**Product**
- A standard-size digital servo motor for radio control. It turns a horn to the angle that the receiver commands.

**Who needs it and why**
- Builders of large model aircraft, helicopters and 1/8-scale cars, whose control surfaces and steering need more pull and speed than a basic servo gives.
- Sold by a consumer hobby brand and made under contract, 10,000 a year.

**Performance at 8.4 V**
- Stall torque: 3.77 N m.
- Speed: 750°/s.
- Lasting torque: 0.94 N m, which is 4.8 kg on a 20 mm horn.
- Commanded travel: at least 60° to each side.
- Play at the horn: under 1°.
- A definite end of travel that stands the servo's own full torque.
- A linkage jammed for 5 s must not destroy it.

**Must fit**
- Tray opening 41 x 20.5 mm. The servo may be tilted in.
- Four 4.5 mm mounting holes on 49 x 10 mm.
- At most 32 mm deep below the mounting face.
- Horns with the 25-tooth spline, 5.9 mm across, held by an M3 screw.
- Receiver: three-pole plug at 2.54 mm, 4.5 to 8.5 V, pulses at up to 333 Hz.

**Mass**
- At most 80 g.

**Environment**
- Splashed water, dust and engine vibration.

**Cost**
- At most €35 from the factory, for a shop price near €100.

**Maker**
- A contract maker of small precision mechanisms.
- It can't cut teeth as fine as the horn spline's, and it grinds no bore under 3 mm.

---

**What the horn asks of the shaft**

On a 20 mm horn, 3.77 N m is 188 N of side pull (3.77 / 0.020), just above the housing. The lasting load is a quarter of that. A speed of 750°/s is 125 rpm. A motor that fits the 20 mm width runs at about 23,400 rpm, so the reduction must be near 187:1.

**Folding 186:1 into a 20 mm width**

Three stages are too few. If the last gives 3:1, the two before it must give 62:1, or 7.9 each. An 11-tooth pinion of module 0.3 then needs an 87-tooth wheel, 26 mm across. Four stages fit, at 49/11, 51/12, 36/11 and 33/11, together 186:1.

Laid out in a row, their centre distances add up to 38.9 mm. The motor's and output wheel's radii bring that to 56 mm, and the tray takes 41. So the train folds back on itself. The first and third gears turn on a middle pin, and the second turns on a rear pin only 0.45 mm from the motor's axis. A hood in the gear deck covers the motor pinion and carries the rear pin, and the second wheel is a cup over that hood.

The motor stands upright at one end. The potentiometer hangs under the output shaft in the space beside it, and the board lies flat below both. The 32 mm depth caps the motor's length. With a 19 mm can the mounting face lies 29 mm above the base, so a can 4 mm longer would not fit.

**Getting heat out without paying for a metal box**

At the lasting load the motor draws 1.9 A through 1.12 ohm (8.4 V / 7.5 A), which is 4 W of heat. A plastic wall 1.45 mm thick round the can would add about 20 K and keep the heat in one place. The middle case is therefore aluminium 6063, with the can in a 17.1 mm seat with heat paste. Five grooves run round it. They run out at the sides beside the motor, where only 1.45 mm of wall stands.

A housing all in aluminium loses on mass. The three plastic mouldings weigh about 10 g and would double, taking an estimated 72 g past 80. It loses on cost too, since the ears and the stepped roof would be milled. The €35 aim also settles how the case is made: sawn from a hollow extrusion that already has the motor seat and the electronics bay, then milled from both ends. An extrusion can't form ears across its length, so these belong to the gear cover, next to the output bearing. Cover, deck and bottom cover are moulded in PA6-GF30.

**Torque through the train**

The motor gives 25.5 mN m at stall. Times 186, at an assumed 80% efficiency, that is 3.79 N m.

The last mesh carries 457 N (3.77 N m / 8.25 mm) on 3.9 mm of face at module 0.5. That is 234 MPa before any allowance for tooth form, so the slow gears are case-hardened 16MnCr5. The motor pinion and first wheel see only 15 N and are cut from tempered 42CrMo4, with no hardening afterwards.

Each compound gear is a hardened pinion whose turned-down teeth press into a broached wheel. The teeth carry the torque, and the press only holds the pair together. Bores under 3 mm can't be ground here, so these pinions are reamed before hardening.

**A shaft that carries the horn**

Two ball bearings stand 14.75 mm apart, with the wheel between them. The mesh puts about 280 N on the upper and 210 N on the lower. The horn adds up to 260 and 70 N. The upper is a 6 x 13 x 3.5 bearing, whose bore passes over the 5.9 mm spline.

The spline is finer than the maker can cut. The output gear's blank is therefore metal injection moulded with spline, hollows and stop lug, then hobbed, hardened and ground on its bearing seats. At the spline's root, 5.1 mm round a 3 mm thread, stall torque gives 164 MPa of shear.

**End stops and play**

A lug under the output wheel meets a solid shoulder of the deck at 90° each way. It bears on about 13 mm² at a lever of 5.3 mm, so stall gives 55 MPa. A separate 2.5 mm pin would bear on 8 mm² and would have to hold in a 1.3 mm web. The controller is to stop at 80°.

Play in the last mesh reaches the horn in full, and play in the first is divided by 42. The last mesh therefore gets 0.024 mm of backlash and the fast ones 0.06 to 0.08. Moulded seats would not hold such centres, so the main seats in deck and cover are cut after moulding, each piece in one set-up, to a position of 0.03 mm.

**Seals, board and lead**

A 0.6 mm ring in a 0.45 mm groove seals each case joint, and an O-ring seals the shaft. The four long screws pass outside the case rings. The two top screws have nylon sealing washers.

The board is soldered to the motor's terminals. Three thin wires in a loop join it to the potentiometer through a keyed plug. The receiver lead leaves through a rubber grommet 2.45 mm above the base, so its boot passes the tray first when the servo is tilted in. Motor, potentiometer, bearings, pins, screws, rings and connectors are bought.

**Building and opening it**

The motor, with its pinion pressed on, is screwed under the deck, and the deck goes onto the case. Pin and gears follow from above, then upper bearing, shaft ring, cover and top screws. From below come potentiometer, board, bottom cover and long screws.

For service, six screws free the gear cover with no soldering. Output and third gears lift out together, because the upper bearing overhangs the third wheel.

**Check against the brief**

- Tray: met. The body is 40.5 x 20 mm in an opening of 41 x 20.5; the lead's boot stands 1.8 mm out, so the servo goes in tilted.
- Mounting holes, spline and M3 thread: met as drawn, with four 4.5 mm holes on 49 x 10 mm and 25 teeth 5.9 mm across. The moulded spline's fit is to be gauged.
- Depth: met, 29 mm of 32.
- Mass: not shown against 80 g. The design weight is 66 g; the pieces add up to an estimated 72 g without the board's components, to be added and weighed.
- Stall torque: not shown, to be tested. It is 3.79 N m if the train reaches 80% and the motor gets the full 8.4 V; 7 milliohm in bridge, shunt and lead takes it below 3.77.
- Speed: to be tested; 23,400 / 186 gives 755°/s, with almost no margin, and that is the motor's no-load speed, so drag probably takes it below 750. Another ratio would cost torque; both needs call for a stronger motor.
- Lasting torque: missed as an endless load in still air. We expect 0.94 N m for minutes and 0.6 to 0.7 N m without limit. Before release the buyer must accept that, or a brushless motor with its winding against the can must replace this one; it would strain the €35 and must still prove 0.94 N m in still air. The model still has the present motor, not the brushless one.
- Travel: met, 80° each way within stops at 90°, for the 60° asked.
- End of travel: 55 MPa at the stop, to be tested.
- Play: to be tested. The teeth give 0.32°, and with the bores we estimate 0.65°.
- Supply, pulse and plug: provided for, to be tested. The plug's 3 A covers the lasting 1.9 A; 7.5 A at stall is for under 2 s, which the plug's maker must confirm.
- Jam for 5 s: to be tested. The winding can't take full current that long, so the controller is to sum its heat and, at 125 °C, 1.8 s into a stall from cold, fold the current back to what holds that temperature. Its firmware isn't in the model yet.
- Splash, dust and vibration: to be tested.
- Volume: 10,000 a year must carry the moulds and the extrusion die; their share per servo is still to be worked out.
- Cost: not costed; quotes must be set against the €35 before release. The extruded case, the moulded covers and the moulded spline serve it.

Two weak spots stay open. If horn pull and mesh force line up at stall, the upper bearing sees about 540 N against a static rating of 440. The last teeth and the middle pin are also highly stressed at stall, an estimated 850 and 1,050 MPa. The bearing must give way to a higher-rated one in a wider boss, or the buyer must be asked to accept less horn pull. The fatigue of teeth and pin must be worked out, then shown by an endurance test.

design.py (build123d, millimetres) builds the pieces and their assembly, and ends with product, the parts list, where each made piece names the folder of its shop programs. Its other words: bodies: what moves as one, the first standing still; joins: how the copies of a body hold; joints: a tree, each at 0 in the pose drawn; stops: copies that meet at the end of a range; couples: gears, screws, belts and cables; cables: drawn only; order: each copy with the way it comes from, and how far; show: about six seconds of the product at work; part_of: the larger machine; yearly: how many are made in a year; spec: the ratings, loads, sizes and flows of such a product; drives: what moves each axis; tools: tool points with their payload; tolerances: datums, sizes and fits that matter, by piece. Part 1 of 2:

FILE: design.py
"""Standard-size digital RC servo: a coreless motor and four steel spur stages in a three-part housing with a finned aluminium middle case."""
import math
from collections import namedtuple

from build123d import *


# Body: drops into a standard-size servo tray
LENGTH, WIDTH, CORNER = 40.5, 20, 1.2
BOTTOM_H, CASE_H, COVER_H = 4.8, 18.2, 16
SEAM_Z = BOTTOM_H + CASE_H
DRAFT = 0.5
SLOPE = math.tan(math.radians(DRAFT))
ROOM_L, ROOM_W, ROOM_CUT, ROOM_R = 38.2, 17.8, 5.4, 2.5  # the octagon inside the case rings; the long screws pass outside it
LEAD_IN = 0.3
BREAK = 0.2  # chamfer of small edges
FIT = 0.03  # play of pilots and running fits, on the diameter

# Gear train: pinion and wheel of each stage, from the motor on. The fast stages have the most backlash, since little of it reaches the horn
Teeth = namedtuple("Teeth", "module count shift backlash angle", defaults=(20,))
MOTOR_PINION, FIRST_WHEEL = Teeth(0.3, 11, 0.4, 0.03), Teeth(0.3, 49, -0.4, 0.03)
FIRST_PINION, SECOND_WHEEL = Teeth(0.3, 12, 0.4, 0.03), Teeth(0.3, 51, -0.4, 0.05)
SECOND_PINION, THIRD_WHEEL = Teeth(0.4, 11, 0.4, 0.015), Teeth(0.4, 36, -0.28, 0.015)
THIRD_PINION, OUTPUT_WHEEL = Teeth(0.5, 11, 0.4, 0.012), Teeth(0.5, 33, -0.4, 0.012)
OUTPUT_X = 10
MIDDLE_X = OUTPUT_X - 11
REAR_X = MIDDLE_X - 9.45
MOTOR_X = MIDDLE_X - 9
TRAVEL, COMMANDED = 90, 80  # from neutral to each stop, and the most that the controller drives to

# Levels of the gear train above the upper seam
DECK_T, DECK_PLAY = 1.7, 0.05
MOTOR_PINION_Z, MOTOR_PINION_H, MOTOR_PINION_PRESS = 1.6, 1.5, 0.015
FIRST_Z, FIRST_FACE, FIRST_PINION_H = 2, 1, 2.7
SECOND_Z, SECOND_FACE, SECOND_H = 3.3, 1.1, 5.3
SECOND_PINION_Z, SECOND_PINION_H = 6.7, 4.2
THIRD_PINION_Z, THIRD_PINION_H, THIRD_FACE = FIRST_Z + FIRST_PINION_H, 6.2, 2
THIRD_Z = THIRD_PINION_Z + THIRD_PINION_H - THIRD_FACE
OUTPUT_Z, OUTPUT_FACE = 4.6, 4
END_PLAY = 0.2
COVER_BUSH_Z = THIRD_Z + THIRD_FACE + END_PLAY

# Compound gears: each pinion's teeth are turned down and pressed into its wheel. They grip by their tips; flanks and roots have play
FIRST_SPIGOT, SECOND_SPIGOT, THIRD_SPIGOT = 3.5, 4.3, 5.3
SECOND_SPIGOT_H = SECOND_Z + SECOND_H - SECOND_PINION_Z
SPIGOT_PRESS, SPIGOT_LEAD, FLANK_PLAY, ROOT_PLAY = 0.025, 0.2, 0.01, 0.1
FIRST_BORE, PINION_BORE = 2.04, 2.02
CUP_D, CUP_BORE, CUP_DEPTH = 9.6, 8, 3.6
PIN_D, MIDDLE_PIN_L, REAR_PIN_L, REAR_PIN_Z = 2, 13.8, 9.8, 4
BUSH_D, BUSH_H, BUSH_BORE, BUSH_PRESS, FLANGE_D, FLANGE_T = 5, 2.8, 2.005, 0.04, 5.8, 0.3

# Output gear: its spline takes a standard 25-tooth horn and an M3 horn screw; heights from the wheel's underside
SPLINE_TEETH, SPLINE_D, SPLINE_ROOT, SPLINE_H, SPLINE_CHAMFER = 25, 5.9, 5.1, 4.4, 0.5
BOSS_D, BOSS_CROWN = 14, 0.3  # the cover's boss round it
SPLINE_Z = COVER_H + BOSS_CROWN - OUTPUT_Z
OUTPUT_H = SPLINE_Z + SPLINE_H
HORN_THREAD, HORN_DEPTH, HORN_DRILL, HORN_DRILL_DEPTH, HORN_MOUTH = 3, 5, 2.5, 6.5, 3.5
# At stall the last mesh puts 280 N on the upper bearing (static rating 440) and 210 N on the lower (295); a 20 horn adds up to 260 and 70
UPPER_BEARING, UPPER_BEARING_Z = (6, 13, 3.5), 11.2  # bore, outside, width, and height above the seam; the largest that the boss holds
LOWER_BEARING, LOWER_BEARING_Z = (6, 12, 3), -3.3
RACE_SHARE, BEARING_FLOAT = 0.27, 0.1  # each ring's part of the section; end play of the output
SEAT_D, JOURNAL_D, DECK_SEAT_D = UPPER_BEARING[0] + 0.008, LOWER_BEARING[0] - 0.004, LOWER_BEARING[1] - 0.03
COLLAR_D, RELIEF_D, RELIEF, SEAT_LEAD = 6.6, 9.6, 0.1, 0.45
COLLAR_TOP, COLLAR_FOOT, JOURNAL_END = UPPER_BEARING_Z - OUTPUT_Z, LOWER_BEARING_Z + LOWER_BEARING[2] - OUTPUT_Z, LOWER_BEARING_Z - OUTPUT_Z
DISH_D, WEB_T, HOLLOW_D, HOLLOW_TOP = 12, 1.3, 3.6, 3  # they keep the moulded blank's walls even
COUPLING_D, COUPLING_FLATS, COUPLING_H, COUPLING_PRESS, COUPLING_PLAY = 4.6, 4, 2.7, 0.08, 0.15
# The stop: a lug under the wheel meets two solid shoulders of the deck on 13 mm2 each, 55 MPa at the stall torque
LUG_R, LUG_W, LUG_H = 7.35, 2.5, 3.5
STOP_TOP, STOP_R, STOP_Y, TRACK_Z = OUTPUT_Z - END_PLAY, 8.6, 2.6, OUTPUT_Z - LUG_H - END_PLAY

# Gear cover, heights above the upper seam
WALL = 1.1
EAR_SPAN, EAR_Z, EAR_T, EAR_R, EAR_ROOT = 54.5, 6, 2.4, 1, 0.5
MOUNT_PITCH, MOUNT_D, MOUNT_SLOT = (49, 10), 4.5, 2.4  # standard servo mounting pattern
GUSSET_T, GUSSET_L, GUSSET_Z, GUSSET_BLEND = 1, 6.6, 12.2, 0.4
LOW_SHOULDER, HIGH_SHOULDER, SHOULDER_X, ROOF_Z = 12.5, 14, -8.4, 15.4
ROOF_FOOT, ROOF_TOP, ROOF_R = (-18, 9), (-15.3, 8), 1.2  # nose and half width
RIB_X, RIB_W, RIB_PITCH, RIBS, RIB_Y = -13.3, 2.4, 3.7, 4, 9.1
PAD_X, PAD_Y, PAD_L, PAD_W, PAD_SKEW, PAD_GAP, PAD_RIM, PAD_RECESS = -6.2, 0.2, 14.2, 10.8, 20, 0.7, 0.35, 0.15
LABEL_T, LABEL_MARGIN, LABEL_R = 0.1, 0.45, 0.8
EDGE_R, SOFT_R = 0.3, 0.15
TOP_SCREW_AT = [(3.1, 7.7), (3.1, -7.7)]
PIER_Y, PAD_R, PAD_DROP, HOLD_R, HOLD_X = 7.7, 2.9, 0.6, 8.6, -4  # piers and pads of the top screws, and ribs that hold the deck down
TOP_SCREW_L, TOP_HEAD_D, TOP_HEAD_H, TOP_POCKET_D = 18, 3.5, 1.3, 4.2
TOP_HEAD_RIM, TOP_HEAD_FLAT, TOP_HEAD_R, TOP_KEY, TOP_KEY_DEPTH = 0.3, 1.8, 1.6, 1.3, 0.9
WASHER_T = 0.3  # it seals between the top screw's head and its seat
# The shaft ring is squeezed 11% and fills 71% of its gland, whose floor is the bearing's inner ring
SHAFT_RING_BORE, SHAFT_RING_CORD, GLAND_D, GLAND_H, GLAND_LEAD, SHAFT_HOLE = 6, 0.8, 7.42, 1, 0.12, 6.2
BEARING_TOP = UPPER_BEARING_Z + UPPER_BEARING[2]

# Long screws and case rings; all six outside screws are drawn up to 150 N, 26 MPa under the head
M2, M2_CLEAR, M2_PILOT, M2_PITCH, M2_ENTRY = 2, 2.2, 1.75, 0.4, 2.1
CASE_SCREW_PITCH = (36, 15.4)
CASE_SCREW_AT = [(i * CASE_SCREW_PITCH[0] / 2, j * CASE_SCREW_PITCH[1] / 2) for i in (-1, 1) for j in (-1, 1)]
CASE_SCREW_L, CASE_SCREW_THREAD, CASE_HEAD_D, CASE_HEAD_H = 30, 10, 3.5, 1.3
SCREW_BOSS_R, PILOT_TOP = 2, 11
RING_CORD, RING_GROOVE_W, RING_GROOVE_H = 0.6, 0.75, 0.45

# Middle case
GROOVE_Z, GROOVE_W, GROOVE_PITCH, GROOVES = 2.4, 1.2, 2.75, 5
GROOVE_END, GROOVE_SIDE, GROOVE_CORNER = 0.5, 0.2, 2.8  # depth at the ends and beside the output's screws, radius of the floor
LAND_RISE = 0.1  # beside the motor the cutter lifts out of the side
SLOT_FROM, SLOT_TO, SLOT_DEPTH, SLOT_R = -5.8, 13.2, 0.8, 5  # the deep stretch of each side and its run-out
SEAM_CHAMFER = 0.15
BAY_FROM, BAY_INSET, BAY_W, BAY_R, MOTOR_WALL = -2.8, 0.2, 16, 0.5, 1.3
GUIDE_L, GUIDE_W, GUIDE_H, GUIDE_R = 8, 16.5, 2.3, 2  # two milled flats, which take the deck's pads
TOP_THREAD, TOP_DRILL, TOP_DRILL_DEPTH = 4.8, 1.6, 5.8
REBATE_H = 0.8

# Bottom cover
FLOOR_T, FOOT_CHAMFER, TRAY_DRAFT = 1.2, 0.8, 2
HEAD_POCKET, HEAD_POCKET_H = 4.3, 1.6
LIP_H, LIP_PLAY, TRAY_INSET = 0.6, 0.1, 0.8
LEDGE_X, LEDGE_L, LEDGE_Y = 11, 1.2, 7.1

# Motor, potentiometer and deck
MOTOR_D, MOTOR_L, MOTOR_SHAFT, MOTOR_PILOT, MOTOR_PILOT_H = 17, 19, 1.5, 5, 1
MOTOR_SEAT, CAP_D, CAP_H = MOTOR_D + 0.1, 15.6, 1.6
MOTOR_SCREW_Y, M1_6, M1_6_CLEAR, M1_6_PITCH, MOTOR_SCREW_L, MOTOR_HEAD_D = 6, 1.6, 1.8, 0.35, 4, 3
MOTOR_THREAD, MOTOR_HEAD_H = 2.9, (MOTOR_HEAD_D - M1_6) / 2
COIL_D, COIL_T, COIL_Z, COIL_HUB, AIR_GAP, COIL_PLAY = 13.9, 0.7, (-15.6, -3.5), 1.2, 0.25, 0.4
TAIL_Z = -18.7  # the shaft's tail lies open in the cap, where an anvil backs it while the pinion is pressed on
TERMINAL_Y, TERMINAL_D, TERMINAL_L, TERMINAL_HOLE = 5.5, 1, 1.8, 1.2
HOOD_D, HOOD_ROOM_D, HOOD_ROOM_Z, HOOD_Z, REAR_BOSS_D, WHEEL_ROOM = 6.7, 4.7, 3.3, 4.4, 4.4, 7.75
SLEEVE_D, SLEEVE_END, GUIDE_PAD_L, GUIDE_PAD_H, GUIDE_PLAY = 15, -6.5, 2, 2, 0.1
POT_D, POT_H, POT_RIM_D, POT_RELIEF, POT_EAR_T, POT_EAR_D = 11.96, 5.8, 10.6, 0.4, 1.2, 3
POT_EAR_Z = SLEEVE_END - LOWER_BEARING_Z
POT_SCREW_R, POT_TURN, POT_BOSS_D, POT_KEY_W, POT_KEY_H, POT_KEY_R = 7.5, 22.5, 3.1, 1.5, 1.2, 7
POT_SCREW_AT = [(side * POT_SCREW_R * math.cos(math.radians(POT_TURN)), side * POT_SCREW_R * math.sin(math.radians(POT_TURN))) for side in (-1, 1)]
POT_SHAFT, POT_SHAFT_DEPTH, POT_SHAFT_H, POT_FLATS = 3, 4, 2.4, 2
POT_SCREW_D, POT_SCREW_L, POT_SCREW_HEAD, POT_SCREW_PITCH, POT_PILOT, POT_EAR_HOLE = 1.4, 5, (2.6, 1), 0.5, 1.1, 1.6
POT_LUG_X, POT_LUG_Y, POT_LUG = (-2, 0, 2), -4.6, (1, 0.3, 1.6)

# Board, film, pad and leads
FILM_D, FILM_T, FILM_NOTCH = CAP_D, 0.3, 3
BOARD_T, BOARD_INSET, BOARD_TO = 0.8, 1.1, 16.2
BOARD_TOP = SEAM_Z - MOTOR_L - FILM_T
BOARD_Z = BOARD_TOP - BOARD_T
CAPACITOR_X = 3.6
LEAD_X, LEAD_Y, LEAD_HOLE = 14.6, (-2.2, 0, 2.2), 1.1
SOCKET_AT, SOCKET, SOCKET_FLOOR = (9.8, 5.65), (5, 2.9, 4.25), 1.2  # JST SH, three poles, top entry
SENSOR_PLUG, SENSOR_PLUG_KEY, SENSOR_PLUG_GRIP, SENSOR_PITCH, SENSOR_WIRE_D = (4, 2, 5), 0.5, 0.04, 1, 0.6
FOAM, FOAM_R = (5, 6, 10.5), 1  # no seal: it holds the board down on its ledges
WIRE_D, WIRE_HOLE, WIRE_Y, WIRE_Z = 1.25, 1.15, (-1.5, 0, 1.5), 2.45
EXIT_W, EXIT_H, EXIT_WALL = 5.3, 2.3, 2  # low in the bottom cover, so that the servo tilts into a tray of 41
GROMMET_FLANGE, GROMMET_FLANGE_W, GROMMET_FLANGE_H, GROMMET_BEAD, GROMMET_BOOT, GROMMET_SQUEEZE = 0.8, 6.2, 3.3, 0.4, 1.8, 0.4
GROMMET_X = LENGTH / 2 - (BOTTOM_H - WIRE_Z) * math.tan(math.radians(TRAY_DRAFT))
PLUG, PLUG_AT, PLUG_PITCH, PLUG_KEY, PLUG_SOCKET, PLUG_DEPTH = (8, 14, 2.6), (27, 26, 0), 2.54, 0.6, 0.9, 6

ON_BASE = (Align.CENTER, Align.CENTER, Align.MIN)
HANGING = (Align.CENTER, Align.CENTER, Align.MAX)


def level(z):
    return Plane.XY.offset(z)


def tip_d(teeth):
    return teeth.module * (teeth.count + 2 + 2 * teeth.shift)


def root_d(teeth):
    return teeth.module * (teeth.count - 2.5 + 2 * teeth.shift)


def toothed(teeth, z=0, outside=None):
    """An involute outline at height z with one tooth on +x; outside cuts the tips down."""
    angle = math.radians(teeth.angle)
    base = teeth.module * teeth.count / 2 * math.cos(angle)
    root, tip = root_d(teeth) / 2, (outside or tip_d(teeth)) / 2
    thickness = math.pi / 2 + 2 * teeth.shift * math.tan(angle) - teeth.backlash / teeth.module

    def flank_point(r, turn, side):
        roll = math.acos(min(base / r, 1))
        a = turn + side * (thickness / teeth.count + math.tan(angle) - angle - math.tan(roll) + roll)
        return Vector(r * math.cos(a), r * math.sin(a), z)

    foot = root + teeth.module / 4
    start, pitch, edges = max(base, foot), math.tau / teeth.count, []
    radii = [start + (tip - start) * (k / 4) ** 1.5 for k in range(5)]
    for turn in (k * pitch for k in range(teeth.count)):
        for side in (-1, 1):
            edges.append(Edge.make_spline([flank_point(r, turn, side) for r in radii]))
            if foot < base:
                edges.append(Edge.make_line(flank_point(foot, turn, side), flank_point(base, turn, side)))
        edges.append(Edge.make_three_point_arc(flank_point(tip, turn, -1), flank_point(tip, turn, 0), flank_point(tip, turn, 1)))
        edges.append(Edge.make_three_point_arc(flank_point(foot, turn, 1), flank_point(root, turn + pitch / 2, 0), flank_point(foot, turn + pitch, -1)))
    return Face(Wire(edges))


def serrated(z):
    """The horn spline's outline at height z: straight flanks, with a land of a sixth of the pitch at tip and root."""
    corners = ((-1, SPLINE_D), (1, SPLINE_D), (5, SPLINE_ROOT), (7, SPLINE_ROOT))
    return Face(Wire.make_polygon([Vector(size / 2, 0, z).rotate(Axis.Z, (k + twelfths / 12) * 360 / SPLINE_TEETH) for k in range(SPLINE_TEETH) for twelfths, size in corners]))


def turned(points):
    """A half section (radius, z) to revolve about z."""
    return Face(Wire.make_polygon([(r, 0, z) for r, z in points]))


def roof_outline(z, nose, half):
    """Square at the motor end, round about the output."""
    with BuildSketch(level(z)) as outline:
        with BuildLine():
            Polyline((OUTPUT_X, half), (nose, half), (nose, -half), (OUTPUT_X, -half))
            ThreePointArc((OUTPUT_X, -half), (OUTPUT_X + half, 0), (OUTPUT_X, half))
        make_face()
        fillet(outline.vertices().group_by(Axis.X)[0], ROOF_R)
    return outline.sketch


def pad_corners(margin=0):
    """The label pad's parallelogram about its middle, grown by margin."""
    skew = math.radians(PAD_SKEW)
    x, y = PAD_L / 2 + margin, PAD_W / 2 + margin / math.cos(skew)
    return [(i * x, j * y - i * x * math.tan(skew)) for i, j in ((-1, -1), (1, -1), (1, 1), (-1, 1))]


def room_outline(z, grow=0):
    """The octagon that a case ring is stretched round, grown all round."""
    with BuildSketch(level(z)) as outline:
        Rectangle(ROOM_L + 2 * grow, ROOM_W + 2 * grow)
        chamfer(outline.vertices(), ROOM_CUT + grow * (2 - math.sqrt(2)))
        fillet(outline.vertices(), ROOM_R + grow)
    return outline.sketch


def band(z, inner, outer):
    """The strip between two such octagons."""
    return room_outline(z, outer) - room_outline(z, inner)


def corner_blocks(z, x, y, radius):
    """Four blocks that fill the corners beyond x and y."""
    with BuildSketch(level(z)) as blocks:
        with GridLocations(2 * x + WIDTH / 2, 2 * y + WIDTH / 2, 2, 2):
            RectangleRounded(WIDTH / 2, WIDTH / 2, radius)
    return blocks.sketch


def gear_room():
    """The gear cover's hollow, with its bosses and ribs left standing."""
    low, high, roof, screw_x = LOW_SHOULDER - WALL, HIGH_SHOULDER - WALL, ROOF_Z - WALL, TOP_SCREW_AT[0][0]
    with BuildPart() as room:
        extrude(room_outline(0), amount=high, taper=DRAFT)
        with Locations((SHOULDER_X + WALL, 0, low)):
            Box(LENGTH, WIDTH, COVER_H, align=(Align.MAX, Align.CENTER, Align.MIN), mode=Mode.SUBTRACT)
        loft([roof_outline(low, ROOF_FOOT[0] + WALL / 2, ROOF_FOOT[1] - WALL / 2), roof_outline(roof, ROOF_TOP[0] + WALL / 2, ROOF_TOP[1] - WALL)], ruled=True)
        extrude(room_outline(0), amount=COVER_H, taper=DRAFT, mode=Mode.INTERSECT)
        # Solid roof round the output bearing and under the top screws
        with Locations((screw_x - TOP_POCKET_D / 2 - WALL, 0, high)):
            Box(LENGTH, WIDTH, COVER_H, align=(Align.MIN, Align.CENTER, Align.MIN), mode=Mode.SUBTRACT)
        # Bearing boss, bush bosses and the rib that ties them
        with BuildSketch(level(COVER_BUSH_Z + FLANGE_T)):
            with Locations((OUTPUT_X, 0)):
                Circle(UPPER_BEARING[1] / 2 + WALL)
            with Locations((MIDDLE_X, 0), (REAR_X, 0)):
                Circle(FLANGE_D / 2 + WALL)
            with Locations(((REAR_X + MIDDLE_X) / 2, 0)):
                Rectangle(MIDDLE_X - REAR_X, WALL)
        extrude(amount=COVER_H, taper=-DRAFT, mode=Mode.SUBTRACT)
        # Under each top screw a pad, and a pier that carries its pull down to the deck; six ribs hold the deck's motor end
        with Locations(*[(x, y, high - PAD_DROP) for x, y in TOP_SCREW_AT]):
            Cylinder(PAD_R, COVER_H, align=ON_BASE, mode=Mode.SUBTRACT)
        with BuildSketch(level(DECK_T)):
            with Locations((screw_x, 0)):
                Rectangle(2 * SCREW_BOSS_R, WIDTH)
            with Locations((HOLD_X, 0)):
                Rectangle(WALL, WIDTH)
            Rectangle(LENGTH, 2 * PIER_Y, mode=Mode.SUBTRACT)
            with Locations((MOTOR_X, 0)):
                with PolarLocations(HOLD_R, 4, 112.5, 180):
                    Rectangle(2 * WALL, WALL, align=(Align.MIN, Align.CENTER))
        extrude(amount=high - DECK_T, taper=-DRAFT, mode=Mode.SUBTRACT)
    return room.part


def bearing_room(stock=0):
    """The upper bearing's seat, a relief for its inner ring, the shaft ring's gland and the shaft's hole, less stock on the faces that are cut."""
    seat, gland, mouth, shoulder = UPPER_BEARING[1] / 2 - stock, GLAND_D / 2 - stock, COVER_BUSH_Z + FLANGE_T, BEARING_TOP + BEARING_FLOAT
    relief, top, crown = shoulder + RELIEF, BEARING_TOP + GLAND_H, COVER_H + BOSS_CROWN
    with BuildPart() as room:
        section = turned([(0, mouth), (seat + LEAD_IN + stock, mouth), (seat, mouth + LEAD_IN + stock), (seat - stock / 5, shoulder - stock), (RELIEF_D / 2, shoulder - stock), (RELIEF_D / 2, relief),
                          (gland + GLAND_LEAD + stock, relief), (gland, relief + GLAND_LEAD + stock), (gland, top), (SHAFT_HOLE / 2, top), (SHAFT_HOLE / 2, crown), (0, crown)])
        revolve(Pos(OUTPUT_X, 0) * section, Axis((OUTPUT_X, 0, 0), (0, 0, 1)))
    return room.part


def gusset():
    """The rib on the output's ear, blended into the ear and the end wall."""
    wall, ear_top, half = LENGTH / 2 - (GUSSET_Z - EAR_Z) * SLOPE, EAR_Z + EAR_T, GUSSET_T / 2
    with BuildPart() as rib:
        with Locations((wall, 0, ear_top)):
            Box(2 * GUSSET_L, GUSSET_T, COVER_H - ear_top, align=(Align.MIN, Align.CENTER, Align.MIN))
            Box(2 * GUSSET_L, WIDTH / 4, WALL, align=(Align.MIN, Align.CENTER, Align.MAX))
        with Locations((wall, 0, ear_top - WALL)):
            Box(WALL / 2, WIDTH / 4, COVER_H - ear_top + WALL, align=(Align.MAX, Align.CENTER, Align.MIN))
        fillet([e for e in rib.edges() if math.isclose(abs(e.center().Y), half) and e.center().X < wall + 1.5 * GUSSET_L and e.center().Z < COVER_H - 1], GUSSET_BLEND)
        with BuildSketch(Plane.XZ):
            Polygon((LENGTH / 2 - EDGE_R, ear_top), (LENGTH / 2 + GUSSET_L, ear_top), (LENGTH / 2 - EDGE_R, GUSSET_Z), align=None)
        extrude(amount=half + GUSSET_BLEND - 0.05, both=True, mode=Mode.INTERSECT)
    return rib.part


def make_gear_cover(stock=0):  # with stock in its seats, it is the moulding
    tip, side, ear_top = EAR_SPAN / 2, WIDTH / 2, EAR_Z + EAR_T
    at_height = lambda edges, z: [e for e in edges if abs(e.bounding_box().min.Z - z) + abs(e.bounding_box().max.Z - z) < 0.001]
    rib = gusset()
    with BuildPart() as cover:
        # Block with a low shoulder at the motor end, on the plate of the ears
        with BuildSketch(level(EAR_Z)):
            RectangleRounded(LENGTH, WIDTH - EAR_Z * SLOPE, CORNER)
        extrude(amount=HIGH_SHOULDER - EAR_Z, taper=DRAFT)
        with Locations((SHOULDER_X, 0, LOW_SHOULDER)):
            Box(LENGTH, LENGTH, COVER_H, align=(Align.MAX, Align.CENTER, Align.MIN), mode=Mode.SUBTRACT)
        with Locations((0, 0, EAR_Z)):
            Box(EAR_SPAN, WIDTH + 4, EAR_T, align=ON_BASE)
        fillet([e for e in at_height(cover.edges(), ear_top) if abs(e.center().X) < tip - 1 and abs(e.center().Y) < side + 1], EAR_ROOT)
        fillet([e for z in (LOW_SHOULDER, HIGH_SHOULDER) for e in at_height(cover.edges(), z) if abs(e.center().X - SHOULDER_X) > 1], EDGE_R)
        # Skirt: the mould parts under the ears, so its ends draw downward
        with BuildSketch():
            RectangleRounded(LENGTH - 2 * EAR_Z * SLOPE, WIDTH + 0.02, CORNER)
        with BuildSketch(level(EAR_Z)):
            RectangleRounded(LENGTH, WIDTH - EAR_Z * SLOPE, CORNER)
        loft(ruled=True)
        # Ribs on both sides of the label pad
        with BuildSketch(level(LOW_SHOULDER)):
            with Locations(*[(RIB_X + RIB_W / 2 + k * RIB_PITCH, 0) for k in range(RIBS)]):
                Rectangle(RIB_W, WIDTH)
            with Locations((PAD_X, PAD_Y)):
                Polygon(*pad_corners(PAD_GAP), align=None, mode=Mode.SUBTRACT)
        extrude(amount=COVER_H - LOW_SHOULDER)
        # The sides are drafted, and lean in above the low shoulder
        with BuildSketch(Plane.YZ):
            flank = [(side, 0), (side - LOW_SHOULDER * SLOPE, LOW_SHOULDER), (RIB_Y, COVER_H)]
            Polygon(*flank, *[(-y, z) for y, z in reversed(flank)], align=None)
        extrude(amount=tip, both=True, mode=Mode.INTERSECT)
        fillet([e for e in cover.edges() if abs(e.center().X) > tip - 0.1 and abs(e.center().Y) > side - 1], EAR_R)
        fillet([e for top in cover.faces().group_by(Axis.Z)[-1] if top.area > RIB_W for e in top.edges()], SOFT_R)
        # Mounting holes, open to the tips, with softened edges, and gussets
        with BuildSketch(level(EAR_Z)):
            with GridLocations(*MOUNT_PITCH, 2, 2):
                Circle(MOUNT_D / 2)
            with GridLocations(EAR_SPAN, MOUNT_PITCH[1], 2, 2):
                Rectangle(MOUNT_D, MOUNT_SLOT)
        extrude(amount=EAR_T, mode=Mode.SUBTRACT)
        fillet([e for e in at_height(cover.edges(), ear_top) if abs(e.center().X) > LENGTH / 2 + 1], SOFT_R)
        add([rib, mirror(rib, Plane.YZ, mode=Mode.PRIVATE)])
        # Raised roof, output boss with a blend at its foot, and the label's pad with a rim
        with BuildPart() as roof:
            loft([roof_outline(LOW_SHOULDER, *ROOF_FOOT), roof_outline(ROOF_Z, *ROOF_TOP)], ruled=True)
            fillet(at_height(roof.edges(), ROOF_Z), EDGE_R)
            with Locations((OUTPUT_X, 0, ROOF_Z)):
                Cylinder(BOSS_D / 2, COVER_H - ROOF_Z, align=ON_BASE)
            fillet([e for e in roof.edges().filter_by(GeomType.CIRCLE) if math.isclose(e.radius, BOSS_D / 2)], EDGE_R - 0.02)
            with Locations((OUTPUT_X, 0, COVER_H)):
                Cone(BOSS_D / 2 - 2 * EDGE_R, SHAFT_HOLE / 2 + 2 * EDGE_R, BOSS_CROWN, align=ON_BASE)
        with BuildSketch(level(ROOF_Z)):
            with Locations((PAD_X, PAD_Y)):
                Polygon(*pad_corners(), align=None)
        extrude(amount=COVER_H - ROOF_Z)
        with BuildSketch(level(COVER_H)) as recess:
            with Locations((PAD_X, PAD_Y)):
                Polygon(*pad_corners(-PAD_RIM), align=None)
            fillet(recess.vertices(), LABEL_R)
        extrude(amount=-PAD_RECESS, mode=Mode.SUBTRACT)
        # Pockets and holes of the top screws
        with Locations(*[(x, y, HIGH_SHOULDER - WASHER_T) for x, y in TOP_SCREW_AT]):
            Cylinder(TOP_POCKET_D / 2, COVER_H, align=ON_BASE, mode=Mode.SUBTRACT)
        add(gear_room(), mode=Mode.SUBTRACT)
        with Locations(*[(x, y, DECK_T) for x, y in TOP_SCREW_AT]):
            Cone(M2_CLEAR / 2 + (HIGH_SHOULDER - DECK_T) * SLOPE, M2_CLEAR / 2, HIGH_SHOULDER - DECK_T, align=ON_BASE, mode=Mode.SUBTRACT)
        # Seats of bearing and bushes, bored in one set-up; pilot holes with a plain entry; ring groove
        add(bearing_room(stock), mode=Mode.SUBTRACT)
        with Locations((MIDDLE_X, 0, COVER_BUSH_Z), (REAR_X, 0, COVER_BUSH_Z)):
            Cylinder(BUSH_D / 2 - stock, BUSH_H + RELIEF, align=ON_BASE, mode=Mode.SUBTRACT)
        with Locations(*CASE_SCREW_AT):
            Cone(M2_PILOT / 2, M2_PILOT / 2 - PILOT_TOP * SLOPE, PILOT_TOP, align=ON_BASE, mode=Mode.SUBTRACT)
            Cylinder(M2_ENTRY / 2, 2 * M2_PITCH, align=ON_BASE, mode=Mode.SUBTRACT)
        extrude(band(0, -RING_GROOVE_W, RING_GROOVE_W), amount=RING_GROOVE_H, mode=Mode.SUBTRACT)
    return cover.part


def make_label():
    with BuildPart() as label:
        with BuildSketch() as outline:
            Polygon(*pad_corners(-LABEL_MARGIN), align=None)
            fillet(outline.vertices(), LABEL_R)
        extrude(amount=LABEL_T)
    return label.part


def hood_room(stock=0):
    """The seat of the motor's pilot, less stock, and above it the room for the pinion."""
    seat = (MOTOR_PILOT + FIT) / 2
    with BuildPart() as room:
        section = turned([(0, 0), (seat + LEAD_IN, 0), (seat - stock, LEAD_IN + stock), (seat - stock, MOTOR_PILOT_H + RELIEF), (HOOD_ROOM_D / 2, MOTOR_PINION_Z), (HOOD_ROOM_D / 2 - 0.02, HOOD_ROOM_Z), (0, HOOD_ROOM_Z)])
        revolve(Pos(MOTOR_X, 0) * section, Axis((MOTOR_X, 0, 0), (0, 0, 1)))
    return room.part


def sleeve_room(stock=0):
    """One bore for the lower bearing and the potentiometer, less stock; above it a relief for the inner ring, and the collar's hole."""
    seat, shoulder, hole = DECK_SEAT_D / 2 - stock, LOWER_BEARING_Z + LOWER_BEARING[2], COLLAR_D / 2 + END_PLAY
    with BuildPart() as room:
        section = turned([(0, SLEEVE_END), (seat + LEAD_IN + stock, SLEEVE_END), (seat, SLEEVE_END + LEAD_IN + stock), (seat - stock / 2, shoulder - stock), (RELIEF_D / 2, shoulder - stock), (RELIEF_D / 2, shoulder + 2 * RELIEF),
                          (hole, shoulder + 2 * RELIEF), (hole + STOP_TOP * SLOPE, STOP_TOP), (0, STOP_TOP)])
        revolve(Pos(OUTPUT_X, 0) * section, Axis((OUTPUT_X, 0, 0), (0, 0, 1)))
    return room.part


def make_gear_deck(stock=0):  # with stock in its seats, it is the moulding
    outline, pier_end = room_outline(0, -DECK_PLAY / 2), TOP_SCREW_AT[0][0] + SCREW_BOSS_R + LEAD_IN
    with BuildPart() as deck:
        # Plate: a pilot in the gear cover and the inner wall of the case ring, notched for the top screws
        extrude(outline, amount=DECK_T, taper=DRAFT)
        chamfer(deck.edges().group_by(Axis.Z)[-1], LEAD_IN)
        with BuildSketch():
            for x, y in TOP_SCREW_AT:
                SlotCenterPoint((x, math.copysign(WIDTH / 2, y)), (x, y), M2_CLEAR)
        extrude(amount=DECK_T, mode=Mode.SUBTRACT)
        # Raised end: the two shoulders of the stop, and the wall round the lug's track that ties them
        with BuildPart() as end:
            extrude(outline, amount=STOP_TOP, taper=DRAFT)
            chamfer(end.edges().group_by(Axis.Z)[-1], LEAD_IN)
            split(bisect_by=Plane.YZ.offset(pier_end))
            with Locations((OUTPUT_X, 0)):
                Cone(STOP_R, STOP_R - STOP_TOP * SLOPE, STOP_TOP, align=ON_BASE)
            with Locations((OUTPUT_X, 0, DECK_T)):
                Box(2 * STOP_R, 2 * STOP_Y, STOP_TOP, align=(Align.MAX, Align.CENTER, Align.MIN), mode=Mode.SUBTRACT)
        with BuildSketch(level(STOP_TOP)):
            with Locations((OUTPUT_X, 0)):
                Circle(LUG_R + END_PLAY)
            with Locations((OUTPUT_X - LUG_W / 2, 0)):
                Rectangle(WIDTH, WIDTH, align=(Align.MIN, Align.CENTER), mode=Mode.INTERSECT)
        extrude(amount=TRACK_Z - STOP_TOP, taper=DRAFT, mode=Mode.SUBTRACT)
        # Hood over the motor pinion, with the boss of the rear pin
        with Locations((MOTOR_X, 0, DECK_T)):
            Cylinder(HOOD_D / 2, HOOD_Z - DECK_T, align=ON_BASE)
        with Locations((REAR_X, 0, HOOD_Z)):
            Cylinder(REAR_BOSS_D / 2, SECOND_PINION_Z - HOOD_Z, align=ON_BASE)
        add(hood_room(stock), mode=Mode.SUBTRACT)
        with Locations((REAR_X, 0, REAR_PIN_Z)):
            Cylinder(PIN_D / 2, REAR_PIN_L, align=ON_BASE, mode=Mode.SUBTRACT)
        with Locations((MIDDLE_X, 0)):
            Cylinder(BUSH_D / 2 - stock, DECK_T, align=ON_BASE, mode=Mode.SUBTRACT)
        with Locations(*[(MOTOR_X, side * MOTOR_SCREW_Y, DECK_T) for side in (-1, 1)]):
            CounterSinkHole(M1_6_CLEAR / 2, MOTOR_HEAD_D / 2, counter_sink_angle=90)
        # Room for the first wheel, which opens the hood
        with Locations((MIDDLE_X, 0, DECK_T)):
            Cone(WHEEL_ROOM, WHEEL_ROOM + (SECOND_PINION_Z - DECK_T) * SLOPE, SECOND_PINION_Z - DECK_T, align=ON_BASE, mode=Mode.SUBTRACT)
        # Two pads between the case's milled flats; the motor in its seat is the other register
        with BuildPart() as pads:
            with Locations((OUTPUT_X, 0)):
                Box(GUIDE_PAD_L, GUIDE_W - GUIDE_PLAY, GUIDE_PAD_H, align=HANGING)
            chamfer(pads.edges().filter_by(Axis.X).group_by(Axis.Z)[0], LEAD_IN)
        # Sleeve of the lower bearing and the potentiometer, with its screw bosses and a slot for its key
        with BuildSketch():
            with Locations((OUTPUT_X, 0)):
                Circle(SLEEVE_D / 2)
                with Locations(*POT_SCREW_AT):
                    Circle(POT_BOSS_D / 2)
        extrude(amount=SLEEVE_END, taper=DRAFT)
        add(sleeve_room(stock), mode=Mode.SUBTRACT)
        with Locations((OUTPUT_X, 0, SLEEVE_END)):
            Box(POT_KEY_W + 2 * RELIEF, SLEEVE_D, POT_KEY_H + END_PLAY, align=(Align.CENTER, Align.MIN, Align.MIN), mode=Mode.SUBTRACT)
            with Locations(*POT_SCREW_AT):
                Cylinder(POT_PILOT / 2, POT_SCREW_L, align=ON_BASE, mode=Mode.SUBTRACT)
    return deck.part


def case_section(seat=MOTOR_SEAT):
    """The extrusion: a seat for the motor and a bay for the electronics."""
    with BuildSketch() as bay:
        add(room_outline(0, -BAY_INSET))
        with Locations((BAY_FROM, 0)):
            Rectangle(LENGTH, BAY_W, align=(Align.MIN, Align.CENTER), mode=Mode.INTERSECT)
        with Locations((MOTOR_X, 0)):
            Circle(MOTOR_SEAT / 2 + MOTOR_WALL, mode=Mode.SUBTRACT)
        with Locations(*TOP_SCREW_AT):
            Circle(SCREW_BOSS_R, mode=Mode.SUBTRACT)
        fillet([v for v in bay.vertices() if v.X < OUTPUT_X or math.isclose(abs(v.Y), BAY_W / 2)], BAY_R)
    with BuildSketch() as section:
        RectangleRounded(LENGTH, WIDTH, CORNER)
        add(bay.sketch, mode=Mode.SUBTRACT)
        with Locations((MOTOR_X, 0)):
            Circle(seat / 2, mode=Mode.SUBTRACT)
    return section.sketch


def guide():
    """The pocket whose sides are the two flats."""
    with BuildSketch() as pocket:
        with Locations((OUTPUT_X, 0)):
            RectangleRounded(GUIDE_L, GUIDE_W, GUIDE_R)
    return pocket.sketch


def groove_floor():
    """The core that the cooling grooves leave."""
    with BuildSketch() as core:
        with Locations((GROOVE_END - LENGTH / 2, 0)):
            RectangleRounded(LENGTH / 2, WIDTH + 2 * LAND_RISE, GROOVE_CORNER, align=(Align.MIN, Align.CENTER))
        with Locations((LENGTH / 2 - GROOVE_END, 0)):
            RectangleRounded(LENGTH * 0.6, WIDTH - 2 * GROOVE_SIDE, GROOVE_CORNER, align=(Align.MAX, Align.CENTER))
        with Locations(*[((SLOT_FROM + SLOT_TO) / 2, side * (WIDTH / 2 - SLOT_DEPTH + SLOT_R)) for side in (-1, 1)]):
            SlotCenterToCenter(SLOT_TO - SLOT_FROM, 2 * SLOT_R, mode=Mode.SUBTRACT)
    return core.sketch


def make_middle_case():
    section, core = case_section(), groove_floor()
    with BuildPart() as case:
        extrude(section, amount=CASE_H)
        chamfer([e for end in (0, -1) for e in case.faces().sort_by(Axis.Z)[end].outer_wire().edges()], SEAM_CHAMFER)
        with BuildSketch(*[level(GROOVE_Z + k * GROOVE_PITCH) for k in range(GROOVES)]):
            Rectangle(LENGTH + 1, WIDTH + 1)
            add(core, mode=Mode.SUBTRACT)
        extrude(amount=GROOVE_W, mode=Mode.SUBTRACT)
        # Rebate for the bottom cover's lip, flats for the deck, holes of the long screws and threads of the top screws
        extrude(room_outline(0), amount=REBATE_H, mode=Mode.SUBTRACT)
        extrude(Pos(0, 0, CASE_H) * guide(), amount=-GUIDE_H, mode=Mode.SUBTRACT)
        with Locations((MOTOR_X, 0, CASE_H)):
            Cone(MOTOR_SEAT / 2, MOTOR_SEAT / 2 + LEAD_IN, LEAD_IN, align=HANGING, mode=Mode.SUBTRACT)
        with Locations(*[(x, y, CASE_H) for x, y in CASE_SCREW_AT]):
            Hole(M2_CLEAR / 2)
        with Locations(*[(x, y, CASE_H) for x, y in TOP_SCREW_AT]):
            Hole(M2 / 2, TOP_THREAD)
            Hole(TOP_DRILL / 2, TOP_DRILL_DEPTH)
    return case.part


def lead_exit(x, z, grow=0):
    """The oblong of the lead's hole, across x."""
    with BuildSketch(Plane.YZ.offset(x)) as oblong:
        with Locations((0, z)):
            SlotOverall(EXIT_W + grow, EXIT_H + grow)
    return oblong.sketch


def tray_room():
    """The bottom cover's hollow, with two ledges for the board."""
    with BuildPart() as room:
        extrude(room_outline(BOTTOM_H, -TRAY_INSET), amount=FLOOR_T - BOTTOM_H, taper=TRAY_DRAFT)
        with Locations((LEDGE_X, LEDGE_Y + WIDTH / 8), (LEDGE_X, -LEDGE_Y - WIDTH / 8)):
            Box(LEDGE_L, WIDTH / 4, BOARD_Z, align=ON_BASE, mode=Mode.SUBTRACT)
    return room.part


def make_bottom_cover():
    with BuildPart() as cover:
        with BuildSketch(level(BOTTOM_H)):
            RectangleRounded(LENGTH, WIDTH, CORNER)
        extrude(amount=-BOTTOM_H, taper=TRAY_DRAFT)
        chamfer(cover.edges().group_by(Axis.Z)[0], FOOT_CHAMFER)
        extrude(corner_blocks(0, LENGTH / 2 - HEAD_POCKET, WIDTH / 2 - HEAD_POCKET, CASE_HEAD_D / 2), amount=HEAD_POCKET_H, mode=Mode.SUBTRACT)
        add(tray_room(), mode=Mode.SUBTRACT)
        # Lip that enters the case, with the ring's groove round it; both are unbroken
        extrude(band(BOTTOM_H, -TRAY_INSET, -LIP_PLAY), amount=LIP_H)
        chamfer(cover.faces().sort_by(Axis.Z)[-1].outer_wire().edges(), BREAK)
        extrude(band(BOTTOM_H, 0, RING_GROOVE_W), amount=-RING_GROOVE_H, mode=Mode.SUBTRACT)
        # Holes of the long screws and of the lead
        with Locations(*[(x, y, HEAD_POCKET_H) for x, y in CASE_SCREW_AT]):
            Cylinder(M2_CLEAR / 2, BOTTOM_H, align=ON_BASE, mode=Mode.SUBTRACT)
        extrude(lead_exit(LENGTH / 2, WIRE_Z), amount=-EXIT_WALL - WALL, taper=DRAFT, mode=Mode.SUBTRACT)
    return cover.part


def spline_chamfer():
    inner, size = SPLINE_D / 2 - SPLINE_CHAMFER, 2 * SPLINE_CHAMFER
    return turned([(inner, OUTPUT_H), (inner + size, OUTPUT_H - size), (inner + size, OUTPUT_H)])


def output_body(stock=0):
    """The half section of shaft and web, with stock on the bearing seats: below, the coupling's socket; above, a cone that leads bearing and ring onto the seat."""
    socket, floor, collar, journal, seat = COUPLING_D / 2, JOURNAL_END + COUPLING_H, COLLAR_D / 2, JOURNAL_D / 2 + stock, SEAT_D / 2 + stock
    return turned([(0, HOLLOW_TOP), (HOLLOW_D / 2 + (floor - HOLLOW_TOP) * SLOPE, HOLLOW_TOP), (HOLLOW_D / 2, floor), (socket, floor), (socket, JOURNAL_END),
                   (journal - LEAD_IN - stock, JOURNAL_END), (journal, JOURNAL_END + LEAD_IN + stock), (journal, COLLAR_FOOT), (collar - 0.05, COLLAR_FOOT), (collar, 0),
                   (DISH_D / 2, 0), (DISH_D / 2, WEB_T), (collar, WEB_T), (collar - 0.05, COLLAR_TOP), (seat + stock / 2, COLLAR_TOP),
                   (seat, SPLINE_Z - SEAT_LEAD - stock), (SPLINE_ROOT / 2 - RELIEF, SPLINE_Z + RELIEF), (0, SPLINE_Z + RELIEF)])


def socket_flats():
    """The two flats that key the coupling in its socket."""
    with BuildSketch(level(JOURNAL_END)) as flats:
        Circle(COUPLING_D / 2 + RELIEF)
        Rectangle(COUPLING_FLATS, COLLAR_D, mode=Mode.SUBTRACT)
    return flats.sketch


def stop_lug():
    """A rib under the wheel, along the case's long axis at neutral."""
    with BuildSketch() as lug:
        Circle(LUG_R)
        with Locations((COLLAR_D / 2 - WALL, 0)):
            Rectangle(LUG_R, LUG_W, align=(Align.MIN, Align.CENTER), mode=Mode.INTERSECT)
    return lug.sketch


def dish():
    """The half section of the wheel's hollow, which is open upward."""
    return turned([(0, 0), (DISH_D / 2 - RELIEF, 0), (DISH_D / 2 - RELIEF, WEB_T), (DISH_D / 2, OUTPUT_FACE), (0, OUTPUT_FACE)])


def make_output_gear():
    with BuildPart() as gear:
        extrude(serrated(SPLINE_Z - SEAT_LEAD), amount=SPLINE_H + SEAT_LEAD)
        revolve(spline_chamfer(), mode=Mode.SUBTRACT)
        # Dished wheel, shaft with both bearing seats, the coupling's flats and the stop lug
        extrude(toothed(OUTPUT_WHEEL), amount=OUTPUT_FACE, dir=(0, 0, 1))
        revolve(dish(), mode=Mode.SUBTRACT)
        revolve(output_body())
        extrude(socket_flats(), amount=COUPLING_H)
        extrude(stop_lug(), amount=-LUG_H, taper=DRAFT)
        # Thread of the horn screw
        with Locations((0, 0, OUTPUT_H)):
            CounterSinkHole(HORN_THREAD / 2, HORN_MOUTH / 2, HORN_DEPTH, counter_sink_angle=90)
            Hole(HORN_DRILL / 2, HORN_DRILL_DEPTH)
    return gear.part


def pinion(teeth, height, bore, spigot_d, spigot_end, shoulder):
    """Teeth over the whole height, turned down with a lead-in where the wheel sits."""
    with BuildPart() as gear:
        extrude(toothed(teeth), amount=height, dir=(0, 0, 1))
        inner, outer, lead = (spigot_d + SPIGOT_PRESS) / 2, tip_d(teeth), math.copysign(SPIGOT_LEAD, shoulder - spigot_end)
        revolve(turned([(inner - SPIGOT_LEAD / 2, spigot_end), (outer, spigot_end), (outer, shoulder), (inner, shoulder), (inner, spigot_end + lead)]), mode=Mode.SUBTRACT)
        Cylinder(bore / 2, height, align=ON_BASE, mode=Mode.SUBTRACT)
    return gear.part


def hub_drill(mate):
    """The stock drill that clears a pinion's roots."""
    return round(20 * (root_d(mate) + ROOT_PLAY)) / 20


def hub_splines(mate, spigot_d):
    """What the broach cuts: the pinion's turned-down teeth, with play at the flanks."""
    return toothed(mate._replace(backlash=mate.backlash - FLANK_PLAY), 0, spigot_d)


def wheel(teeth, face, mate, spigot_d):
    """A flat wheel, drilled and broached for its pinion."""
    with BuildPart() as gear:
        extrude(toothed(teeth), amount=face, dir=(0, 0, 1))
        Hole(hub_drill(mate) / 2)
        extrude(hub_splines(mate, spigot_d), amount=face, dir=(0, 0, 1), mode=Mode.SUBTRACT)
    return gear.part


def make_motor_pinion():  # pressed on until the ram meets the shaft's end
    with BuildPart() as gear:
        extrude(toothed(MOTOR_PINION), amount=MOTOR_PINION_H, dir=(0, 0, 1))
        Cylinder((MOTOR_SHAFT - MOTOR_PINION_PRESS) / 2, MOTOR_PINION_H, align=ON_BASE, mode=Mode.SUBTRACT)
    return gear.part


def make_first_pinion():
    return pinion(FIRST_PINION, FIRST_PINION_H, FIRST_BORE, FIRST_SPIGOT, 0, FIRST_FACE)


def make_second_pinion():
    return pinion(SECOND_PINION, SECOND_PINION_H, PINION_BORE, SECOND_SPIGOT, 0, SECOND_SPIGOT_H)


def make_third_pinion():
    return pinion(THIRD_PINION, THIRD_PINION_H, PINION_BORE, THIRD_SPIGOT, THIRD_PINION_H, THIRD_PINION_H - THIRD_FACE)


def make_first_wheel():
    return wheel(FIRST_WHEEL, FIRST_FACE, FIRST_PINION, FIRST_SPIGOT)


def make_third_wheel():
    return wheel(THIRD_WHEEL, THIRD_FACE, THIRD_PINION, THIRD_SPIGOT)


def make_second_wheel():  # a cup over the deck's hood
    with BuildPart() as gear:
        extrude(toothed(SECOND_WHEEL), amount=SECOND_FACE, dir=(0, 0, 1))
        Cylinder(CUP_D / 2, SECOND_H, align=ON_BASE)
        Cylinder(CUP_BORE / 2, CUP_DEPTH, align=ON_BASE, mode=Mode.SUBTRACT)
        Hole(hub_drill(SECOND_PINION) / 2)
        extrude(hub_splines(SECOND_PINION, SECOND_SPIGOT), amount=SECOND_H, dir=(0, 0, 1), mode=Mode.SUBTRACT)
    return gear.part


def bush(height):
    """Drawn at its knurl's mean diameter; its flange is the gears' thrust face."""
    with BuildPart() as sleeve:
        Cylinder((BUSH_D + BUSH_PRESS) / 2, height, align=ON_BASE)
        Hole(BUSH_BORE / 2)
        chamfer(sleeve.edges().filter_by(GeomType.CIRCLE).filter_by(lambda e: (e.center().Z > 0) == (e.radius > PIN_D)), LEAD_IN)
        with BuildSketch():
            Circle(FLANGE_D / 2)
            Circle(BUSH_D / 2, mode=Mode.SUBTRACT)
        extrude(amount=FLANGE_T)
    return sleeve.part


def make_pin_bush():
    return bush(BUSH_H)


def make_deck_bush():
    return bush(FIRST_Z)


def flatted(z, play=0):
    """The potentiometer shaft's end: two flats, and play on the round sides."""
    with BuildSketch(level(z)) as end:
        Circle(POT_SHAFT / 2 + play)
        Rectangle(POT_FLATS, 2 * POT_SHAFT, mode=Mode.INTERSECT)
    return end.sketch


def make_sensor_coupling():  # snug on the shaft's flats and free to slide, so that only the angle reaches the potentiometer
    with BuildPart() as coupling:
        with BuildSketch():
            Circle((COUPLING_D + COUPLING_PRESS) / 2)
            Rectangle(COUPLING_FLATS + COUPLING_PRESS, COLLAR_D, mode=Mode.INTERSECT)
        extrude(amount=COUPLING_H)
        chamfer(coupling.edges().group_by(Axis.Z)[-1], BREAK)
        extrude(flatted(0, COUPLING_PLAY), amount=COUPLING_H, mode=Mode.SUBTRACT)
        chamfer(coupling.faces().sort_by(Axis.Z)[0].inner_wires()[0].edges(), LEAD_IN)
    return coupling.part


def board_outline():
    """The tray's octagon, cut short where the lead comes in."""
    with BuildSketch() as outline:
        add(room_outline(0, -BOARD_INSET))
        with Locations((BOARD_TO, 0)):
            Rectangle(LENGTH, WIDTH, align=(Align.MIN, Align.CENTER), mode=Mode.SUBTRACT)
    return outline.sketch


def make_control_board():
    with BuildPart() as board:
        extrude(board_outline(), amount=BOARD_T)
        with Locations((MOTOR_X, -TERMINAL_Y), (MOTOR_X, TERMINAL_Y)):
            Hole(TERMINAL_HOLE / 2)
        with Locations(*[(LEAD_X, y) for y in LEAD_Y]):
            Hole(LEAD_HOLE / 2)
    return board.part


def make_insulating_film():  # between the motor's cap and the board; it also shuts the opening at the shaft's tail
    with BuildPart() as film:
        with BuildSketch():
            Circle(FILM_D / 2)
            for side in (-1, 1):
                SlotCenterPoint((0, side * FILM_D / 2), (0, side * TERMINAL_Y), FILM_NOTCH, mode=Mode.SUBTRACT)
        extrude(amount=FILM_T)
    return film.part


def make_sensor_plug(grip=SENSOR_PLUG_GRIP):  # keyed by two bevels, and held by its friction lock
    with BuildPart() as plug:
        Box(SENSOR_PLUG[0] + grip, *SENSOR_PLUG[1:], align=ON_BASE)
        chamfer(plug.edges().filter_by(Axis.Z).group_by(Axis.Y)[0], SENSOR_PLUG_KEY)
    return plug.part


def make_sensor_socket():
    pocket = Pos(0, 0, SOCKET_FLOOR) * make_sensor_plug(0)
    with BuildPart() as socket:
        Box(*SOCKET, align=ON_BASE)
        add(pocket, mode=Mode.SUBTRACT)
    return socket.part


def make_foam_pad():
    with BuildPart() as pad:
        with BuildSketch():
            RectangleRounded(FOAM[0], FOAM[1], FOAM_R)
        extrude(amount=FOAM[2])
    return pad.part


def wire_ways():
    """Three holes in the grommet, which seal and grip the lead's wires."""
    with BuildSketch(Plane.YZ) as holes:
        with Locations(*[(y, 0) for y in WIRE_Y]):
            Circle(WIRE_HOLE / 2)
    return holes.sketch

def make_grommet():  # drawn unsqueezed; its origin lies on the lead's axis, in the bottom cover's end face
    with BuildPart() as grommet:
        extrude(lead_exit(0, 0, GROMMET_SQUEEZE), amount=-EXIT_WALL)
        with Locations((-EXIT_WALL, 0, -(EXIT_H + GROMMET_SQUEEZE) / 2)):
            Box(GROMMET_FLANGE, GROMMET_FLANGE_W, GROMMET_FLANGE_H, align=(Align.MAX, Align.CENTER, Align.MIN))
        extrude(lead_exit(0, 0, GROMMET_SQUEEZE + GROMMET_BEAD), amount=GROMMET_BOOT, taper=8)
        extrude(wire_ways(), amount=EXIT_WALL + GROMMET_BOOT, both=True, mode=Mode.SUBTRACT)
    return grommet.part


def make_motor_stator():  # can, magnet and brush cap; the front face is z = 0
    can, journal, yoke, magnet = MOTOR_D / 2, (MOTOR_SHAFT + FIT) / 2, COIL_D / 2 + AIR_GAP, COIL_D / 2 - COIL_T - AIR_GAP
    floor, magnet_end, roof = COIL_Z[0] - COIL_PLAY, COIL_Z[0] + COIL_HUB + COIL_PLAY, COIL_Z[1] + COIL_PLAY
    with BuildPart() as stator:
        revolve(turned([(journal, -MOTOR_L), (CAP_D / 2, -MOTOR_L), (CAP_D / 2, CAP_H - MOTOR_L), (can, CAP_H - MOTOR_L), (can, -LEAD_IN), (can - LEAD_IN, 0), (MOTOR_PILOT / 2, 0), (MOTOR_PILOT / 2, MOTOR_PILOT_H),
                        (journal, MOTOR_PILOT_H), (journal, magnet_end), (magnet, magnet_end), (magnet, roof), (yoke, roof), (yoke, floor), (journal, floor)]))
        with GridLocations(0, 2 * MOTOR_SCREW_Y, 1, 2):
            Hole(M1_6 / 2, MOTOR_THREAD)
        with Locations(*[(0, side * TERMINAL_Y, -MOTOR_L) for side in (-1, 1)]):
            Cylinder(TERMINAL_D / 2, TERMINAL_L, align=HANGING)
    return stator.part


def make_motor_rotor():  # shaft and self-supporting copper cup
    shaft, top, coil, (foot, rim) = MOTOR_SHAFT / 2, MOTOR_PINION_Z + MOTOR_PINION_H, COIL_D / 2, COIL_Z
    with BuildPart() as rotor:
        revolve(turned([(0, TAIL_Z), (shaft, TAIL_Z), (shaft, foot), (coil, foot), (coil, rim), (coil - COIL_T, rim), (coil - COIL_T, foot + COIL_HUB), (shaft, foot + COIL_HUB),
                        (shaft, top - BREAK), (shaft - BREAK, top), (0, top)]))
    return rotor.part


def make_potentiometer_body():  # the rim of its face, z = 0, backs the lower bearing's outer ring
    with BuildPart() as body:
        Cylinder(POT_D / 2, POT_H, align=HANGING)
        chamfer(body.edges().group_by(Axis.Z)[-1], LEAD_IN)
        Hole(POT_RIM_D / 2, POT_RELIEF)
        Hole((POT_SHAFT + FIT) / 2, POT_SHAFT_DEPTH)
        with BuildSketch(level(POT_EAR_Z)):
            SlotCenterToCenter(2 * POT_SCREW_R, POT_EAR_D, rotation=POT_TURN)
            with Locations(*POT_SCREW_AT):
                Circle(POT_EAR_HOLE / 2, mode=Mode.SUBTRACT)
            Circle(POT_SHAFT, mode=Mode.SUBTRACT)
        extrude(amount=-POT_EAR_T)
        with Locations((0, POT_KEY_R, POT_EAR_Z)):
            Box(POT_KEY_W, POT_KEY_R - POT_SHAFT, POT_KEY_H, align=(Align.CENTER, Align.MAX, Align.MIN))
        with Locations(*[(x, POT_LUG_Y, -POT_H) for x in POT_LUG_X]):
            Box(*POT_LUG, align=HANGING)
    return body.part


def make_potentiometer_shaft():
    with BuildPart() as shaft:
        with Locations((0, 0, -POT_SHAFT_DEPTH)):
            Cylinder(POT_SHAFT / 2, POT_SHAFT_DEPTH - POT_RELIEF, align=ON_BASE)
        extrude(flatted(-POT_RELIEF), amount=POT_SHAFT_H + POT_RELIEF)
        chamfer(shaft.edges().group_by(Axis.Z)[-1], LEAD_IN)
    return shaft.part


def bearing_ring(size, outer):
    """One ring of a ball bearing; the inner one carries the balls and their cage as a plain band."""
    bore, outside, width = size[0] / 2, size[1] / 2, size[2]
    race = RACE_SHARE * (outside - bore)
    with BuildPart() as ring:
        Cylinder(outside if outer else bore + race, width, align=ON_BASE)
        if not outer:
            with Locations((0, 0, width / 2)):
                Cylinder(outside - race - 0.02, width / 2)
        Hole(outside - race if outer else bore)
        chamfer([e for e in ring.edges().filter_by(GeomType.CIRCLE) if math.isclose(e.radius, outside if outer else bore)], 0.1)
    return ring.part


def make_upper_bearing_outer_ring():
    return bearing_ring(UPPER_BEARING, True)


def make_upper_bearing_inner_ring():
    return bearing_ring(UPPER_BEARING, False)


def make_lower_bearing_outer_ring():
    return bearing_ring(LOWER_BEARING, True)


def make_lower_bearing_inner_ring():
    return bearing_ring(LOWER_BEARING, False)


def dowel(d, length):
    with BuildPart() as pin:
        Cylinder(d / 2, length, align=ON_BASE)
        chamfer(pin.edges().filter_by(GeomType.CIRCLE), d / 10)
    return pin.part


def make_middle_pin():
    return dowel(PIN_D, MIDDLE_PIN_L)


def make_rear_pin():
    return dowel(PIN_D, REAR_PIN_L)


def pan_screw(d, length, head_d, head_h):
    """A pan head with a cross recess; the shank points to -z."""
    with BuildPart() as screw:
        Cylinder(head_d / 2, head_h, align=ON_BASE)
        fillet(screw.edges().group_by(Axis.Z)[-1], head_h / 2)
        Cylinder(d / 2, length, align=HANGING)
        chamfer(screw.edges().group_by(Axis.Z)[0], d / 6)
        with BuildSketch(level(head_h)):
            Rectangle(d, d / 4)
            Rectangle(d / 4, d)
        extrude(amount=-0.7 * head_h, mode=Mode.SUBTRACT)
    return screw.part


def make_case_screw():
    return pan_screw(M2, CASE_SCREW_L, CASE_HEAD_D, CASE_HEAD_H)


def make_sensor_screw():
    return pan_screw(POT_SCREW_D, POT_SCREW_L, *POT_SCREW_HEAD)


def make_top_screw():
    with BuildPart() as screw:
        with BuildSketch(Plane.XZ):
            with BuildLine():
                rim, crown = (TOP_HEAD_D / 2, TOP_HEAD_RIM), (TOP_HEAD_FLAT / 2, TOP_HEAD_H)
                Polyline(crown, (0, TOP_HEAD_H), (0, -TOP_SCREW_L), (M2 / 2 - BREAK, -TOP_SCREW_L), (M2 / 2, BREAK - TOP_SCREW_L), (M2 / 2, 0), (TOP_HEAD_D / 2, 0), rim)
                RadiusArc(rim, crown, -TOP_HEAD_R)
            make_face()
        revolve()
        with BuildSketch(level(TOP_HEAD_H)):
            RegularPolygon(TOP_KEY / 2, 6, major_radius=False)
        extrude(amount=-TOP_KEY_DEPTH, mode=Mode.SUBTRACT)
    return screw.part


def make_motor_screw():  # countersunk; the top of the head is z = 0
    shank, head = M1_6 / 2, MOTOR_HEAD_D / 2
    with BuildPart() as screw:
        revolve(turned([(0, 0), (head, 0), (shank, -MOTOR_HEAD_H), (shank, BREAK - MOTOR_SCREW_L), (shank - BREAK, -MOTOR_SCREW_L), (0, -MOTOR_SCREW_L)]))
        with BuildSketch():
            Rectangle(M1_6, M1_6 / 4)
            Rectangle(M1_6 / 4, M1_6)
        extrude(amount=-0.6, mode=Mode.SUBTRACT)
    return screw.part


def make_shaft_ring():
    with BuildPart() as ring:
        Torus((SHAFT_RING_BORE + SHAFT_RING_CORD) / 2, SHAFT_RING_CORD / 2)
    return ring.part


def make_sealing_washer():
    with BuildPart() as washer:
        Cylinder(TOP_HEAD_D / 2, WASHER_T, align=ON_BASE)
        Hole(M2 / 2)
    return washer.part


def make_case_ring():  # stretched by 4% round the octagon, which backs it all the way
    path = room_outline(0, RING_CORD / 2).wire()
    with BuildPart() as ring:
        with BuildSketch(Plane(path @ 0, z_dir=path % 0)):
            Circle(RING_CORD / 2)
        sweep(path=path)
    return ring.part


def make_plug():  # three sockets at 2.54 for a receiver's pins, keyed by two bevels
    with BuildPart() as plug:
        Box(*PLUG, align=(Align.CENTER, Align.MIN, Align.MIN))
        chamfer(plug.edges().filter_by(Axis.Y).group_by(Axis.Z)[-1], PLUG_KEY)
        with Locations(*[(k * PLUG_PITCH, PLUG[1], PLUG[2] / 2) for k in (-1, 0, 1)]):
            Box(PLUG_SOCKET, 2 * PLUG_DEPTH, PLUG_SOCKET, mode=Mode.SUBTRACT)
    return plug.part


def above_seam(x, y, z, turn=0):
    return Location((x, y, SEAM_Z + z), (0, 0, turn))


def head_down(x, y, z):
    return Location((x, y, z), (180, 0, 0))


if __name__ == "__main__":
    pin_bush, case_ring, washer = make_pin_bush(), make_case_ring(), make_sealing_washer()
    case_screw, top_screw, motor_screw, sensor_screw = make_case_screw(), make_top_screw(), make_motor_screw(), make_sensor_screw()
    assembly = Compound(children=[
        Location((0, 0, BOTTOM_H)) * make_middle_case(),  # Middle case-1
        Location((0, 0, 0)) * make_bottom_cover(),  # Bottom cover-1
        above_seam(0, 0, 0) * make_gear_cover(),  # Gear cover-1
        above_seam(0, 0, 0) * make_gear_deck(),  # Gear deck-1
        above_seam(PAD_X, PAD_Y, COVER_H - PAD_RECESS) * make_label(),  # Label-1
        head_down(MIDDLE_X, 0, SEAM_Z + FIRST_Z) * make_deck_bush(),  # Deck bush-1
        *[above_seam(x, 0, COVER_BUSH_Z) * pin_bush for x in (MIDDLE_X, REAR_X)],  # Pin bush
        above_seam(MIDDLE_X, 0, 0) * make_middle_pin(),  # Middle pin-1
        above_seam(REAR_X, 0, REAR_PIN_Z) * make_rear_pin(),  # Rear pin-1
        above_seam(MOTOR_X, 0, 0) * make_motor_stator(),  # Motor stator-1
